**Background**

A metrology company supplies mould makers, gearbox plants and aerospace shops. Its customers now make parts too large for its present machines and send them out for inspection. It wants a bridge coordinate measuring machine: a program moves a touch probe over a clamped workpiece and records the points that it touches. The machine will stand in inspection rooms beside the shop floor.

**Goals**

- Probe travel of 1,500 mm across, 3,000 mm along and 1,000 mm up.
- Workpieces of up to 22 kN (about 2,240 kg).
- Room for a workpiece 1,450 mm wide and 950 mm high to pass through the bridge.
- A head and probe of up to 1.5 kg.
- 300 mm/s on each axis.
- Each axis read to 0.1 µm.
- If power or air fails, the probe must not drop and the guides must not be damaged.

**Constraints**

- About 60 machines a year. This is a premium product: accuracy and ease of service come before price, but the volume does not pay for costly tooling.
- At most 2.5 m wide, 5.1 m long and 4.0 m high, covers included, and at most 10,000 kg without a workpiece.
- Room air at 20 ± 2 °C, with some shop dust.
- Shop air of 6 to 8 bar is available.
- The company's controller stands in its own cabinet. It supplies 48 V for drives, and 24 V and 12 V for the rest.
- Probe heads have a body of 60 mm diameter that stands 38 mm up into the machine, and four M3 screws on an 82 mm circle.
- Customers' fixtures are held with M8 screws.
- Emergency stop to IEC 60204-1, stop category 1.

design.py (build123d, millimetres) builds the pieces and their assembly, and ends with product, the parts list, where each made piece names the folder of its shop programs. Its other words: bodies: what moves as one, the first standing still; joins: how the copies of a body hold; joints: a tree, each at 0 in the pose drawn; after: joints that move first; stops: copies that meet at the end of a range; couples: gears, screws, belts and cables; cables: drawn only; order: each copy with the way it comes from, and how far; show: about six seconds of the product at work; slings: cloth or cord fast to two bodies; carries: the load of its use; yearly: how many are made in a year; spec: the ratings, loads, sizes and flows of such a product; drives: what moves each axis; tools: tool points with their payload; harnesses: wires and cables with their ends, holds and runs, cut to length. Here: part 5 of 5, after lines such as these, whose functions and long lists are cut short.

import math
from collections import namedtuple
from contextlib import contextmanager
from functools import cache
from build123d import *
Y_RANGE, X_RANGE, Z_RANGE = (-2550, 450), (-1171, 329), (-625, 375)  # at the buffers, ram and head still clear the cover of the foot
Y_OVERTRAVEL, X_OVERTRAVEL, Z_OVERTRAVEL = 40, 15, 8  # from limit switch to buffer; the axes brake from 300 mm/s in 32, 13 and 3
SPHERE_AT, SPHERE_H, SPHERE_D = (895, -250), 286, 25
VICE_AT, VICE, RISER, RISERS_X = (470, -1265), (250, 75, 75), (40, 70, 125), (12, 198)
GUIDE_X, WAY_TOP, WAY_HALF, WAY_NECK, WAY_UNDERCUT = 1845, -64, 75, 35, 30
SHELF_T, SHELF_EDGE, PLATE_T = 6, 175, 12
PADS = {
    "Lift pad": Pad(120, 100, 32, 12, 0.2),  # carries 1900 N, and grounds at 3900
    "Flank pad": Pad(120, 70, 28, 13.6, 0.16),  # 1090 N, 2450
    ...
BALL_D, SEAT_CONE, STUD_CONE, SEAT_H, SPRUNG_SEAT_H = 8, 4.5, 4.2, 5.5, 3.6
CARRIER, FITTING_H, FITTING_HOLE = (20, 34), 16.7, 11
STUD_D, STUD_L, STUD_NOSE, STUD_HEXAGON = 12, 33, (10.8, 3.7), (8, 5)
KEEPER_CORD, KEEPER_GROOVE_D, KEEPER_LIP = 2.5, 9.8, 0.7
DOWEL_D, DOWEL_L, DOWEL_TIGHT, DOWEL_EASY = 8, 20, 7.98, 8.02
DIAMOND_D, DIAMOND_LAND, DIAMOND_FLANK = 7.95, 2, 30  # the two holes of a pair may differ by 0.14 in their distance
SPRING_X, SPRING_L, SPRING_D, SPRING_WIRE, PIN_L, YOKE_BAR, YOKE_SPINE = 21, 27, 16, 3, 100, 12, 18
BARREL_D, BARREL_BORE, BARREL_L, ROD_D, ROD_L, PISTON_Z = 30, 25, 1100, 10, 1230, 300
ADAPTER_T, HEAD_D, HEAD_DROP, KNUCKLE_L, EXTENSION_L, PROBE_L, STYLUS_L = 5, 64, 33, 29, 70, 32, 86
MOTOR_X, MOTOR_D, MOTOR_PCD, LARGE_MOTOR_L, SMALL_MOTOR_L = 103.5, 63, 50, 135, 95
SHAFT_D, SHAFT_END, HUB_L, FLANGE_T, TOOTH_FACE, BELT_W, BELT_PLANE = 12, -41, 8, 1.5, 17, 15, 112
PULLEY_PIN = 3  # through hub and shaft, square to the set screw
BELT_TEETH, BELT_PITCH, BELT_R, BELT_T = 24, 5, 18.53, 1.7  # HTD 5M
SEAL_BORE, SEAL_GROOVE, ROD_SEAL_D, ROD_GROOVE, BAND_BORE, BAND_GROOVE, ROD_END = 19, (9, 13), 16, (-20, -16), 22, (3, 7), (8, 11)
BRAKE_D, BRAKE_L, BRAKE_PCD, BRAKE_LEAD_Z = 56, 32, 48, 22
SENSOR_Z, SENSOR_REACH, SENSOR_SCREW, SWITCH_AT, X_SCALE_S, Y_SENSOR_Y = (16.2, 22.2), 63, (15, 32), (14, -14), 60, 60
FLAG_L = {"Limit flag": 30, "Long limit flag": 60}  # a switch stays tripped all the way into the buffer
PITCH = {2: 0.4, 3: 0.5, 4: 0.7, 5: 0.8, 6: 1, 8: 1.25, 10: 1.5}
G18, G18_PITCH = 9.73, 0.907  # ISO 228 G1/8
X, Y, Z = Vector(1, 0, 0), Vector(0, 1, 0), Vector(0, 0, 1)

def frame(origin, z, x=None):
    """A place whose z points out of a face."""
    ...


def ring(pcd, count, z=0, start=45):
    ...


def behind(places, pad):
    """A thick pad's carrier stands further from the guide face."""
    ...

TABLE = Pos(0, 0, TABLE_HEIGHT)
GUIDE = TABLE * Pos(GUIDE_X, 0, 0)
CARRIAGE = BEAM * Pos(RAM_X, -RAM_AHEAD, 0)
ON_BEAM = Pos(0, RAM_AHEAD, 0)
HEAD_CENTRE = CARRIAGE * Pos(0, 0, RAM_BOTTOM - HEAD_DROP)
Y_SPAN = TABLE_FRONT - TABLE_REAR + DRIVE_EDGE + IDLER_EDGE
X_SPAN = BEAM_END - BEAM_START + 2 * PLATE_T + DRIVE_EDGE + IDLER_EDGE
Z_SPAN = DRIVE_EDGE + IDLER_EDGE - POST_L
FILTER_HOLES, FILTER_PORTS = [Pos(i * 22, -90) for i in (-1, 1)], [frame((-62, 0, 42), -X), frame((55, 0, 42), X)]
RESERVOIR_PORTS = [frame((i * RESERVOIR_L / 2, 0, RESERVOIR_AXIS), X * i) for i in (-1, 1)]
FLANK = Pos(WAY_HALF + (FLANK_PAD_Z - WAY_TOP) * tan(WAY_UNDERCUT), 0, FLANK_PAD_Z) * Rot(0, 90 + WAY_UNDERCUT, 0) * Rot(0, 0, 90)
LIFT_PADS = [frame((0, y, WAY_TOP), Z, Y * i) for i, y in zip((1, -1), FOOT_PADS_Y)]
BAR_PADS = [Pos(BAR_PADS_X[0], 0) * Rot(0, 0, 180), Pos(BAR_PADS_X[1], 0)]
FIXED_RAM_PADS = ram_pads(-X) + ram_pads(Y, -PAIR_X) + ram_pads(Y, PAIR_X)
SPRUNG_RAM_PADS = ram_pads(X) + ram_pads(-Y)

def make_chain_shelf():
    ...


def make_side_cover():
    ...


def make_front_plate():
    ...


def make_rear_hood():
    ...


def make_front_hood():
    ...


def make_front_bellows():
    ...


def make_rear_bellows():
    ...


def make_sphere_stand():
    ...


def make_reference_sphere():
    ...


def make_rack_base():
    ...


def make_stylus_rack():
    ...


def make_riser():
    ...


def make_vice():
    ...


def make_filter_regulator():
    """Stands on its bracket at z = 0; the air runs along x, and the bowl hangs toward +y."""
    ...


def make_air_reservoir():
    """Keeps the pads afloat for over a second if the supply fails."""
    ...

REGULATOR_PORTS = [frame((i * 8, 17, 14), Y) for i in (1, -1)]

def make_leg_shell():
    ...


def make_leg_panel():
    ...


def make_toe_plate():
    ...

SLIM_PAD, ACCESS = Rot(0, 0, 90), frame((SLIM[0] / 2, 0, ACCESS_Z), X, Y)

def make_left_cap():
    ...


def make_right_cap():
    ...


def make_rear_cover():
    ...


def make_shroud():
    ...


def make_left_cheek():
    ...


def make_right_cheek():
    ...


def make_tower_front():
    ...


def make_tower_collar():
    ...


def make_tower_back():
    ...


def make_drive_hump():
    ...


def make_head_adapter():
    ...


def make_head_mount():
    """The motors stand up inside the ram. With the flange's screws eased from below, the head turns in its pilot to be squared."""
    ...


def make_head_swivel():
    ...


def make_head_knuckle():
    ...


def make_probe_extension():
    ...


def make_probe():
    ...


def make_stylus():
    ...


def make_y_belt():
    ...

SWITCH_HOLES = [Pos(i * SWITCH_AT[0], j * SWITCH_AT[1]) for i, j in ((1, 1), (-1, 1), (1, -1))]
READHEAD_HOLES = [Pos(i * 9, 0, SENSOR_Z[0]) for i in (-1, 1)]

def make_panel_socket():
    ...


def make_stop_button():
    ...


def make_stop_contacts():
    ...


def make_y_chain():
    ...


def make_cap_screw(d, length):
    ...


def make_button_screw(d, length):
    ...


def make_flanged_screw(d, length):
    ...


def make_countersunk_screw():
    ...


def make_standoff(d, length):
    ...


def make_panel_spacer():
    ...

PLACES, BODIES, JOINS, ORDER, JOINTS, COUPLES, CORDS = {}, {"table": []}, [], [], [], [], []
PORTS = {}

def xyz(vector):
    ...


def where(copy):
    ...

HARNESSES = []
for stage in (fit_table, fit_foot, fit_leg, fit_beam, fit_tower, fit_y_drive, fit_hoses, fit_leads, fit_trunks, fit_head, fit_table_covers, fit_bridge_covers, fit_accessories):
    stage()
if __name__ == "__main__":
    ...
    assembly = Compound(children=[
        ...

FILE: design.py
        *[at * make_panel_socket() for at in PLACES["Panel socket"]],  # Panel socket
        where("Front plate-1") * make_front_plate(),  # Front plate-1
        where("Filter regulator-1") * make_filter_regulator(),  # Filter regulator-1
        where("Air reservoir-1") * make_air_reservoir(),  # Air reservoir-1
        where("Y belt-1") * make_y_belt(),  # Y belt-1
        where("Chain shelf-1") * make_chain_shelf(),  # Chain shelf-1
        where("Y chain-1") * make_y_chain(),  # Y chain-1
        *[at * make_cap_screw(8, 20) for at in PLACES["Cap screw M8x20"]],  # Cap screw M8x20
        where("Head adapter-1") * make_head_adapter(),  # Head adapter-1
        where("Head mount-1") * make_head_mount(),  # Head mount-1
        where("Head swivel-1") * make_head_swivel(),  # Head swivel-1
        where("Head knuckle-1") * make_head_knuckle(),  # Head knuckle-1
        *[at * make_cap_screw(3, 8) for at in PLACES["Cap screw M3x8"]],  # Cap screw M3x8
        *[at * make_countersunk_screw() for at in PLACES["Countersunk screw M5x16"]],  # Countersunk screw M5x16
        where("Probe extension-1") * make_probe_extension(),  # Probe extension-1
        where("Probe-1") * make_probe(),  # Probe-1
        where("Stylus-1") * make_stylus(),  # Stylus-1
        where("Side cover-1") * make_side_cover(),  # Side cover-1
        *[at * make_flanged_screw(5, 10) for at in PLACES["Flanged screw M5x10"]],  # Flanged screw M5x10
        where("Front bellows-1") * make_front_bellows(),  # Front bellows-1
        where("Rear bellows-1") * make_rear_bellows(),  # Rear bellows-1
        *[at * make_standoff(5, 80) for at in PLACES["Standoff M5x80"]],  # Standoff M5x80
        where("Rear hood-1") * make_rear_hood(),  # Rear hood-1
        where("Front hood-1") * make_front_hood(),  # Front hood-1
        where("Stop button-1") * make_stop_button(),  # Stop button-1
        where("Stop contacts-1") * make_stop_contacts(),  # Stop contacts-1
        where("Standoff M5x30-1") * make_standoff(5, 30),  # Standoff M5x30-1
        where("Leg shell-1") * make_leg_shell(),  # Leg shell-1
        where("Toe plate-1") * make_toe_plate(),  # Toe plate-1
        *[at * make_button_screw(5, 12) for at in PLACES["Button screw M5x12"]],  # Button screw M5x12
        *[at * make_standoff(5, 47) for at in PLACES["Standoff M5x47"]],  # Standoff M5x47
        where("Panel spacer-1") * make_panel_spacer(),  # Panel spacer-1
        where("Leg panel-1") * make_leg_panel(),  # Leg panel-1
        where("Button screw M5x16-1") * make_button_screw(5, 16),  # Button screw M5x16-1
        where("Left cap-1") * make_left_cap(),  # Left cap-1
        where("Right cap-1") * make_right_cap(),  # Right cap-1
        *[at * make_standoff(5, 20) for at in PLACES["Standoff M5x20"]],  # Standoff M5x20
        where("Standoff M5x50-1") * make_standoff(5, 50),  # Standoff M5x50-1
        where("Shroud-1") * make_shroud(),  # Shroud-1
        where("Left cheek-1") * make_left_cheek(),  # Left cheek-1
        where("Right cheek-1") * make_right_cheek(),  # Right cheek-1
        where("Tower front-1") * make_tower_front(),  # Tower front-1
        where("Tower collar-1") * make_tower_collar(),  # Tower collar-1
        where("Rear cover-1") * make_rear_cover(),  # Rear cover-1
        *[at * make_button_screw(4, 8) for at in PLACES["Button screw M4x8"]],  # Button screw M4x8
        where("Tower back-1") * make_tower_back(),  # Tower back-1
        where("Drive hump-1") * make_drive_hump(),  # Drive hump-1
        where("Sphere stand-1") * make_sphere_stand(),  # Sphere stand-1
        where("Reference sphere-1") * make_reference_sphere(),  # Reference sphere-1
        where("Rack base-1") * make_rack_base(),  # Rack base-1
        where("Stylus rack-1") * make_stylus_rack(),  # Stylus rack-1
        *[at * make_riser() for at in PLACES["Riser"]],  # Riser
        where("Vice-1") * make_vice(),  # Vice-1
    ])

ALUMINIUM, EXTRUDED, CAST, SHEET, STAINLESS, STEEL = "aluminium 6061-T6", "aluminium 6063-T6", "aluminium A356", "aluminium 5052-H32", "stainless steel 303", "steel C45"
DARK, LIGHT, BLACK = "#5b5d68 paint", "#c9cacb paint", "black paint"


def thread(d, pitch, at, z0, z1, male=False):
    return {"male": male, "d": d, "pitch": pitch, "from": xyz((at * Pos(0, 0, z0)).position), "to": xyz((at * Pos(0, 0, z1)).position)}


def male(d, pitch, z0, z1):
    return [thread(d, pitch, Pos(), z0, z1, True)]


def female(d, pitch, places, z0, z1):
    return [thread(d, pitch, at, z0, z1) for at in places]


def stud_threads(places):
    return female(STUD_D, 1, places, *CARRIER)


def made(material, finish="aluminium", threads=None):
    return {"material": material, "finish": finish, **({"threads": threads} if threads else {})}


def bought(name, material, finish, grams, threads=None, **more):
    return {"bought": name, "material": material, "finish": finish, "grams": grams, **({"threads": threads} if threads else {}), **more}


def servo(axis, rating, length, grams):
    name = f"DC servo motor 48 V {rating} with tachometer and socket, {axis} axis"
    threads = female(4, PITCH[4], ring(MOTOR_PCD, 4), 0, 9) + female(3, PITCH[3], ring(BRAKE_PCD, 3, length, 0), 0, -10)
    return {f"{axis} motor": bought(name, "steel", BLACK, grams * 0.7, threads), f"{axis} rotor": bought(name, "steel", "steel", grams * 0.3)}


PROBE_HEAD, BRAKE, E_STOP = "indexing probe head for quill mounting with a geared DC motor on each axis, 12 V, 0.45 Nm, 7.5 degree steps", "spring-applied brake 24 V 11 W 2 Nm", "emergency stop button 22 mm, 2 NC, 24 V 3 A"
SPHERE, RACK = "reference sphere 25 mm on stand", "stylus module rack, 6 ports, on weighted base"
PIECES = {
    "Pedestal": made("cast iron", BLACK),
    "Table insert": made(STAINLESS, "stainless steel"),
    **{name: made(ALUMINIUM) for name in (
        "Rear plate", "Front plate", "Manifold", "Cover block", "Drive arm", "Yoke", "Chain plate", "Sensor slide", "Inner saddle", "Outer saddle", "Leg head", "Beam end plate", "Belt finger",
        "Tower base", "Front post", "Rear post", "Tower top", "Belt lug", "Drive plate", "Pillow block", "Bearing housing", "Bearing spacer", "Belt clamp", "Idler block", "Idler", "Stop block", "Stop rod")},
    "Sensor bracket": made(ALUMINIUM, threads=female(8, 1, SWITCH_HOLES, *SENSOR_Z)),
    **{name: made(ALUMINIUM, "dark grey anodised aluminium") for name in PADS},
    **{name: made(STEEL, "steel") for name in ("Ball seat", "Sprung seat", "Drive shaft", "Eccentric", "Idler spacer")},
    "Bearing stud": made(STEEL, "steel", male(STUD_D, 1, STUD_NOSE[1], STUD_L - STUD_HEXAGON[1])),
    "Foot": made(CAST, threads=stud_threads(behind(LIFT_PADS, "Lift pad"))),
    "Flank bracket": made(ALUMINIUM, threads=stud_threads(behind([FLANK], "Flank pad"))),
    "Leg shoe": made(ALUMINIUM, threads=stud_threads(behind([SLIM_PAD], "Leg pad"))),
    "Carriage body": made(CAST, threads=stud_threads(FIXED_RAM_PADS + SPRUNG_RAM_PADS)),
    "Pad bar": made(ALUMINIUM, threads=stud_threads(behind(BAR_PADS, "Guide pad"))),
    "Short pad bar": made(ALUMINIUM, threads=stud_threads(behind([Pos()], "Guide pad"))),
    "Leg core": made(CAST),
    "Bellows frame": made("steel DC01", BLACK),
    **{name: made("steel DC01", "zinc steel") for name in FLAG_L},
    "Toe plate": made(SHEET, DARK),
    "Chain hanger": made(SHEET),
    "Rear cover": made(SHEET, LIGHT),
    **{name: made("ABS", DARK) for name in ("Leg shell", "Leg panel", "Left cap", "Right cap", "Rear hood", "Front hood")},
    **{name: made("ABS", LIGHT) for name in ("Shroud", "Left cheek", "Right cheek", "Tower front", "Tower collar", "Tower back", "Drive hump")},
    "Side cover": made(EXTRUDED, "#c4c7cb paint"),
    "Slim leg": made(EXTRUDED, DARK),
    **{name: made(EXTRUDED) for name in ("Chain shelf", "Beam", "Belt cover", "Belt lip", "Chain tray", "Ram", "Barrel")},
    "Ram cap": made(ALUMINIUM, threads=female(16, 1.5, [Pos()], 0, PLATE_T)),
    "Gland": made("brass C360", "brass", male(16, 1.5, 3, 12)),
    "Piston": made("brass C360", "brass", female(ROD_END[0], 1, [Pos()], 18 - ROD_END[1], 20)),
    "Balance rod": made("stainless steel 304", "stainless steel", male(ROD_END[0], 1, 0, ROD_END[1]) + male(ROD_D, 1, ROD_L - 45, ROD_L)),
    "Head adapter": made(ALUMINIUM, "black anodised aluminium"),
    "Axis board": made("FR4", "green"),
}
for name, entry in PIECES.items():
    entry["folder"] = name.lower().replace(" ", "_")
PIECES |= {
    "Granite": bought("lapped granite table 4350 x 1920 x 380 with dovetail, DIN 876 grade 00", "granite", "#2c2e31 paint", 8460000),
    "Isolator": bought("elastomer levelling mount 200, M24, 60 kN, sinking 3 at most under that load", "steel", BLACK, 6500, male(24, 3, -45, -105)),
    "Safety jack": bought("levelling screw M24 with pad 70", "steel", "zinc steel", 780, male(24, 3, -30, -105)),
    "Lifting plug": bought("ribbed blanking plug 80", "LDPE", "black plastic", 18),
    "Access plug": bought("snap-in blanking plug 50", "LDPE", "#5b5d68 plastic", 6),
    "Front bellows": bought("pleated cloth way cover 244 wide, 50 pleats 40 deep, with gliding stiffeners, front", "fabric", "black fabric", 600),
    "Rear bellows": bought("pleated cloth way cover 244 wide, 50 pleats 40 deep, with gliding stiffeners, rear", "fabric", "black fabric", 600),
    "Sphere stand": bought(SPHERE, "aluminium", BLACK, 1900, male(8, PITCH[8], 0, -16)),
    "Reference sphere": bought(SPHERE, "steel", "chrome", 790),
    "Rack base": bought(RACK, "aluminium", BLACK, 4000, prop=True),
    "Stylus rack": bought(RACK, "aluminium", BLACK, 1400, prop=True),
    "Riser": bought("fixture riser block 125", "steel", "blackened steel", 2800, prop=True),
    "Vice": bought("toolmaker's vice 75", "steel", "blackened steel", 9000, prop=True),
    "Piston seal": bought(f"low-friction pneumatic U-cup {BARREL_BORE} x {SEAL_BORE} x 3.5, NBR", "rubber", "black rubber", 0.6),
    "Rod seal": bought(f"low-friction pneumatic U-cup {ROD_D} x {ROD_SEAL_D} x 3.5, NBR", "rubber", "black rubber", 0.4),
    "Guide band": bought(f"split piston guide ring {BARREL_BORE} x {BAND_BORE} x 3.9", "PTFE", "brown plastic", 1, flexible=True),
    "Clinch nut": bought("self-clinching nut M4 for a 5.4 hole", "steel", "zinc steel", 0.7, female(4, PITCH[4], [Pos()], 2, -1.4)),
    "Wide bushing": bought("ribbed cable bushing for a 25 hole", "PA6", "black plastic", 2),
    "Narrow bushing": bought("ribbed cable bushing for a 14 hole", "PA6", "black plastic", 1),
    "Pivot ball": {"bought": f"BALL {BALL_D}"},
    "Levelling nut": {"bought": "ISO4035 M24"},
    "Stud nut": {"bought": "ISO4035 M12x1"},
    "Rod nut": {"bought": "ISO4035 M10x1"},
    "Switch nut": {"bought": "ISO4035 M8x1"},
    "Coupling pin": {"bought": f"ISO2338 {DOWEL_D}x{PIN_L}"},
    "Dowel": {"bought": f"ISO2338 {DOWEL_D}x{DOWEL_L}"},
    "Diamond pin": bought(f"diamond locating pin, shank {DOWEL_D} m6, head {DIAMOND_D}, {DOWEL_L} long, hardened and ground", "steel", "steel", 6.5),
    "Keeper ring": {"bought": f"ORING 9.5x{KEEPER_CORD}"},
    "Flank spring stack": bought("4 disc springs DIN 2093 A14, two nested pairs in series, free height 3.8", "spring steel", "blackened steel", 3),
    "Beam spring stack": bought("2 disc springs DIN 2093 A14 in series, free height 2.2", "spring steel", "blackened steel", 1.5),
    "Ram spring stack": bought("3 disc springs DIN 2093 B14 in series, free height 2.7", "spring steel", "blackened steel", 1.3),
    "Coupling spring": bought(f"compression spring {SPRING_WIRE} x {SPRING_D}, 4 coils, free length {SPRING_L + 3}", "spring steel", "steel", 14),
    "Hose fitting": bought("push-in fitting M5, hose 4", "brass", "nickel", 4, male(5, PITCH[5], 0, -4)),
    "Hose elbow": bought("push-in elbow M5, hose 4", "brass", "nickel", 5, male(5, PITCH[5], 0, -4)),
    "Main fitting": bought("push-in fitting G1/8, hose 8", "brass", "nickel", 12, male(G18, G18_PITCH, 0, -6)),
    "Outlet plug": bought("blanking plug M5 with seal", "brass", "nickel", 1.5, male(5, PITCH[5], 0, -4)),
    "End plug": bought("blanking plug G1/8 with seal", "brass", "nickel", 7, male(G18, G18_PITCH, 0, -6)),
    "Filter regulator": bought("air service unit G1/8: shut-off valve, 0.01 micron filter, regulator, gauge, pressure switch 24 V and non-return valve", "aluminium", "aluminium", 850, female(G18, G18_PITCH, FILTER_PORTS, 0, -9)),
    "Air reservoir": bought("air reservoir 1 litre, 16 bar, G1/8", "aluminium", "aluminium", 650, female(G18, G18_PITCH, RESERVOIR_PORTS, 0, -9)),
    "Balance regulator": bought("precision relieving air regulator M5, 0.1 to 8 bar", "aluminium", "aluminium", 140, female(5, PITCH[5], REGULATOR_PORTS, 0, -6)),
    "Spherical washer": bought("spherical washer and seat DIN 6319, 10.5", "steel", "blackened steel", 11),
    "Head mount": bought(PROBE_HEAD, "aluminium", "black plastic", 450),
    "Head swivel": bought(PROBE_HEAD, "aluminium", "black plastic", 240),
    "Head knuckle": bought(PROBE_HEAD, "steel", "chrome", 40, female(8, PITCH[8], [Pos()], -KNUCKLE_L, 7 - KNUCKLE_L)),
    "Probe extension": bought("probe extension M8, 13 x 70", "aluminium", "stainless steel", 25, male(8, PITCH[8], 0, 5) + female(8, PITCH[8], [Pos()], -EXTENSION_L, 7 - EXTENSION_L)),
    "Probe": bought("touch-trigger probe M8, 13.2 across", "steel", "stainless steel", 22, male(8, PITCH[8], 0, 5) + female(2, PITCH[2], [Pos()], -PROBE_L, 4 - PROBE_L)),
    "Stylus": bought("stylus M2 with extension, ruby ball 4", "steel", "stainless steel", 4, male(2, PITCH[2], 0, 3)),
    **servo("Y", "0.9 Nm 140 W", LARGE_MOTOR_L, 2000),
    **servo("X", "0.35 Nm 55 W", SMALL_MOTOR_L, 1300),
    **servo("Z", "0.9 Nm 140 W", LARGE_MOTOR_L, 2000),
    "Brake body": bought(BRAKE, "steel", "zinc steel", 350),
    "Brake disc": bought(BRAKE, "steel", "steel", 50),
    **{f"{kind} bearing {race}": {"bought": f"BEARING {size}"} for kind, size in (("Shaft", 6001), ("Idler", 6804)) for race in ("inner", "outer")},
    **{name: bought(f"timing pulley HTD {size}, 15 wide, bore {bore}", "aluminium", "aluminium", grams, female(4, PITCH[4], [frame((0, 0, HUB_L / 2), X)], bore / 2, hub / 2))
       for name, size, bore, hub, grams in (("Belt pulley", "24-5M", SHAFT_D, 27, 60), ("Reduction pulley", "80-3M", SHAFT_D, 27, 240), ("Motor pulley", "16-3M", 8, 19, 12))},
    **{f"Spring pin {PULLEY_PIN}x{length}": bought(f"slotted spring pin ISO 8752 {PULLEY_PIN} x {length}", "spring steel", "steel", grams) for length, grams in ((24, 0.9), (16, 0.6))},
    "Reduction belt": bought("timing belt HTD 360-3M-15", "rubber", "black rubber", 15, flexible=True),
    **{f"{axis} belt": bought(f"timing belt HTD 5M-15, steel cords, open, {length} long", "rubber", "black rubber", round(0.06 * length), flexible=True)
       for axis, length in zip("YXZ", (2 * abs(span) + BELT_TEETH * BELT_PITCH for span in (Y_SPAN, X_SPAN, Z_SPAN)))},
    "Buffer": bought("rubber buffer 25 x 10, M6", "rubber", "black rubber", 16, male(6, PITCH[6], 0, -15)),
    "Carriage buffer": bought("rubber buffer 25 x 25, M6", "rubber", "black rubber", 25, male(6, PITCH[6], 0, -15)),
    "Bridge buffer": bought("rubber buffer 40 x 30, M8", "rubber", "black rubber", 70, male(8, PITCH[8], 0, -23)),
    "Readhead": bought("optical linear encoder readhead 5 V 0.6 W, RS-422, 0.1 micron, with reference pulse", "aluminium", "black plastic", 12, female(3, PITCH[3], READHEAD_HOLES, 0, -8)),
    "Limit switch": bought("inductive proximity sensor M8 x 1, 10 to 30 V, PNP, NC", "stainless steel", "nickel", 12, male(8, 1, 2.5, 30)),
    **{f"{axis} scale": bought(f"self-adhesive steel tape scale 20 micron with reference mark, for {end - start} mm", "steel", "gold", round((end - start) * 0.02)) for axis, (start, end) in zip("YXZ", (Y_RANGE, X_RANGE, Z_RANGE))},
    "Thermistor": bought("surface temperature sensor NTC 10k", "aluminium", "black plastic", 3),
    "Panel socket": bought("panel socket M16 x 1.5, coded, 60 V 5 A", "brass", "nickel", 22, male(16, 1.5, 0, -PLATE_T - 2)),
    "Stop button": bought(E_STOP, "PA6", "red plastic", 25),
    "Stop contacts": bought(E_STOP, "PA6", "black plastic", 35),
    "Tie bridge": bought("strain relief bridge 68 for cable ties", "PA6", "black plastic", 4),
    "Cable grommet": bought("strain relief grommet 13 x 9", "rubber", "black rubber", 1),
    "Tie mount": bought("self-adhesive cable tie mount 19 x 19", "PA6", "black plastic", 1),
    "Y chain": bought("energy chain 25 x 64, R 62.5, with end brackets, 3000 stroke", "PA6", "black plastic", 1100, flexible=True),
    "X chain": bought("energy chain 25 x 64, R 62.5, with end brackets, 1500 stroke", "PA6", "black plastic", 640, flexible=True),
    "Z chain": bought("energy chain 15 x 24, R 48, with end brackets, 1000 stroke", "PA6", "black plastic", 110, flexible=True),
    "Panel spacer": bought("spacer 10 x 5.3 x 5", "aluminium", "aluminium", 1),
}
STANDARDS = {"Cap": "ISO4762", "Button": "ISO7380", "Countersunk": "ISO10642", "Set": "ISO4026"}
for name in PLACES:
    kind, size = name.split()[0], name.split()[-1]
    if kind == "Flanged":
        d, length = map(int, size[1:].split("x"))
        PIECES[name] = bought(f"button head socket screw with flange {size}, ISO 7380-2", "steel", "blackened steel", round(0.006 * d * d * (length + 2 * d), 1), male(d, PITCH[d], 0, -length))
    elif " screw " in name:
        PIECES[name] = {"bought": f"{STANDARDS[kind]} {size}"}
    elif kind == "Standoff":
        d, length = map(int, size[1:].split("x"))
        PIECES[name] = bought(f"hexagon standoff {size}, male and female", "brass", "nickel", round(0.016 * d * d * length, 1), male(d, PITCH[d], 0, -d - 3) + female(d, PITCH[d], [Pos()], length, max(length - 12, 0.8)))

STROKES = {axis: [start - over, end + over] for axis, (start, end), over in zip("YXZ", (Y_RANGE, X_RANGE, Z_RANGE), (Y_OVERTRAVEL, X_OVERTRAVEL, Z_OVERTRAVEL))}
STRIKES = {"Y front stop": "Flank bracket-2", "Y rear stop": "Flank bracket-4", "X left stop": "Pad bar-3", "X right stop": "Pad bar-3", "Z lower stop": "Ram cap-1", "Z upper stop": "Ram cap-1"}
STYLUS_TIP = (HEAD_CENTRE * Pos(0, 0, 2 - KNUCKLE_L - EXTENSION_L - PROBE_L - STYLUS_L)).position
TO_SPHERE = (TABLE * Pos(*SPHERE_AT, SPHERE_H)).position - STYLUS_TIP
TIP_R = 2.1
TOUCH = SPHERE_D / 2 + TIP_R
TO_JAW = (TABLE * Pos(*VICE_AT, RISER[2]) * Pos(VICE[0] - 15, 0, VICE[2])).position - STYLUS_TIP


def probe_at(x, y, z, seconds, origin=TO_SPHERE):
    """A move that brings the stylus ball to a point measured from the reference sphere's centre, or from the top of the vice's jaw."""
    return {"move": dict(zip("XYZ", xyz(origin + Vector(x, y, z)))), "seconds": seconds}


product = {
    "name": "Bridge coordinate measuring machine 15.30.10",
    "yearly": 60,
    "pieces": PIECES,
    "bodies": BODIES,
    "joins": JOINS,
    "joints": [
        {"name": "Y", "type": "slide", "on": "table", "moves": "bridge", "at": xyz((GUIDE * Pos(0, 0, WAY_TOP)).position), "axis": [0, 1, 0], "range": STROKES["Y"]},
        {"name": "X", "type": "slide", "on": "bridge", "moves": "carriage", "at": xyz((CARRIAGE * ON_BEAM).position), "axis": [1, 0, 0], "range": STROKES["X"]},
        {"name": "Z", "type": "slide", "on": "carriage", "moves": "ram", "at": xyz(CARRIAGE.position), "axis": [0, 0, 1], "range": STROKES["Z"],
         "after": {"head tilt": 90}},  # straight down, the long stylus reaches the table 85 before the stroke ends
        {"name": "head swivel", "type": "hinge", "on": "ram", "moves": "swivel", "at": xyz(HEAD_CENTRE.position), "axis": [0, 0, 1], "range": [-180, 180]},
        {"name": "head tilt", "type": "hinge", "on": "swivel", "moves": "knuckle", "at": xyz(HEAD_CENTRE.position), "axis": [-1, 0, 0], "range": [0, 105]},
        *JOINTS,
    ],
    "stops": [{"joint": name[0], "at": STROKES[name[0]][k % 2], "between": [copy, PORTS[name]]} for k, (name, copy) in enumerate(STRIKES.items())],
    "couples": COUPLES,
    # The bellows fold and the energy chains roll link by link; each is one piece, fast to both bodies
    "slings": [[f"{name}-1", *bodies] for name, bodies in (("Front bellows", ("table", "bridge")), ("Rear bellows", ("table", "bridge")), ("Y chain", ("table", "bridge")), ("X chain", ("bridge", "carriage")), ("Z chain", ("carriage", "ram")))],
    # The controller, with the mains and a fuse for each rail, stands in a cabinet of its own and plugs into the nine sockets of the rear plate. The jog box and the workpiece's thermistor plug into the cabinet.
    # 48 V, 10 A: three servo amplifiers that ramp their current over 0.2 s. Y motor 3.5 A on socket 1, X motor 1.6 A on socket 2, Z motor 3.5 A on socket 3; each cable also has the tachometer and an earth.
    # 24 V, 2 A: the Z brake, in the Z motor's cable, lifted with 0.46 A and then held at half the voltage with 3 W; and the safety relay.
    # Its loop runs through the stop button and the air pressure switch on socket 7, and the stop buttons of jog box and cabinet. Stop category 1 of IEC 60204-1: when the loop or a limit switch opens,
    # the amplifiers brake at once with peak current; 0.3 s later the relay cuts the 48 V, drops the Z brake and lays a braking resistor across each motor, as it does when the mains fail.
    # 12 V, 2 A: the Y, X and Z axis boards on sockets 4, 5 and 6, 0.2 A each; the probe head's three motors, 0.35 A each, with its angle sensors and the probe on socket 8.
    # Each board makes 5 V for its readhead and feeds two limit switches. The Y board passes on the beam's thermistor and the Z board the ram's; the granite's has socket 9.
    "cables": CORDS,
    "harnesses": HARNESSES,
    "drives": [
        {"joint": "Y", "by": ["Y motor-1", "Y rotor-1"], "rated": 220, "peak": 350, "speed": 300},  # the current limit keeps every pad loaded
        {"joint": "X", "by": ["X motor-1", "X rotor-1"], "rated": 85, "peak": 250, "speed": 300},
        {"joint": "Z", "by": ["Z motor-1", "Z rotor-1"], "rated": 220, "peak": 350, "speed": 300, "brake": True},  # motor or brake holds the ram if the balance air fails
        {"joint": "head swivel", "by": ["Head mount-1", "Head swivel-1"], "rated": 0.45, "peak": 0.45, "speed": 30, "brake": True},  # the head locks on its ball seats
        {"joint": "head tilt", "by": ["Head swivel-1", "Head knuckle-1"], "rated": 0.45, "peak": 0.45, "speed": 30, "brake": True},
    ],
    "tools": [{"on": "Head adapter-1", "at": xyz(HEAD_CENTRE.position), "payload_kg": 1.5},  # what the ram may carry as head and probe
              {"on": "Stylus-1", "at": xyz(STYLUS_TIP), "payload_kg": 0.01}],  # the heaviest stylus that the probe takes
    "order": ORDER,
    "show": [
        {"move": {"X": -1000, "Y": -1600, "Z": 300, "head tilt": 90, "head swivel": -90}, "seconds": 1.6},
        {"move": {"head swivel": 90}, "seconds": 0.5}, {"move": {"head tilt": 0, "head swivel": 0}, "seconds": 0.4},
        probe_at(0, 0, 40, 1, TO_JAW), probe_at(0, 0, TIP_R, 0.3, TO_JAW), probe_at(0, 0, 200, 0.3, TO_JAW),
        probe_at(0, 0, 60, 1.1), probe_at(0, 0, TOUCH, 0.3), probe_at(0, 0, 30, 0.2),
        probe_at(-35, 0, 30, 0.2), probe_at(-35, 0, 0, 0.2), probe_at(-TOUCH, 0, 0, 0.2), probe_at(-35, 0, 0, 0.2),
        probe_at(0, -35, 0, 0.2), probe_at(0, -TOUCH, 0, 0.2), probe_at(0, -35, 0, 0.2), probe_at(0, -35, 120, 0.2),
        {"move": {"X": 0, "Y": 0, "Z": 0}, "seconds": 0.8},
    ],
    "carries": [{"on": ["Granite-1"], "newtons": 22000}],
    "spec": {"grams": 9000000, "volts": 48,  # mass estimated from the granite's size
             "flows": [{"of": "air", "bar": 5, "in": xyz(where(PORTS[f"{name} manifold ends"][0]).position), "out": xyz(where(PORTS[f"{name} manifold"][0]).position), "bore": 2} for name in ("leg", "right", "left")]},
}
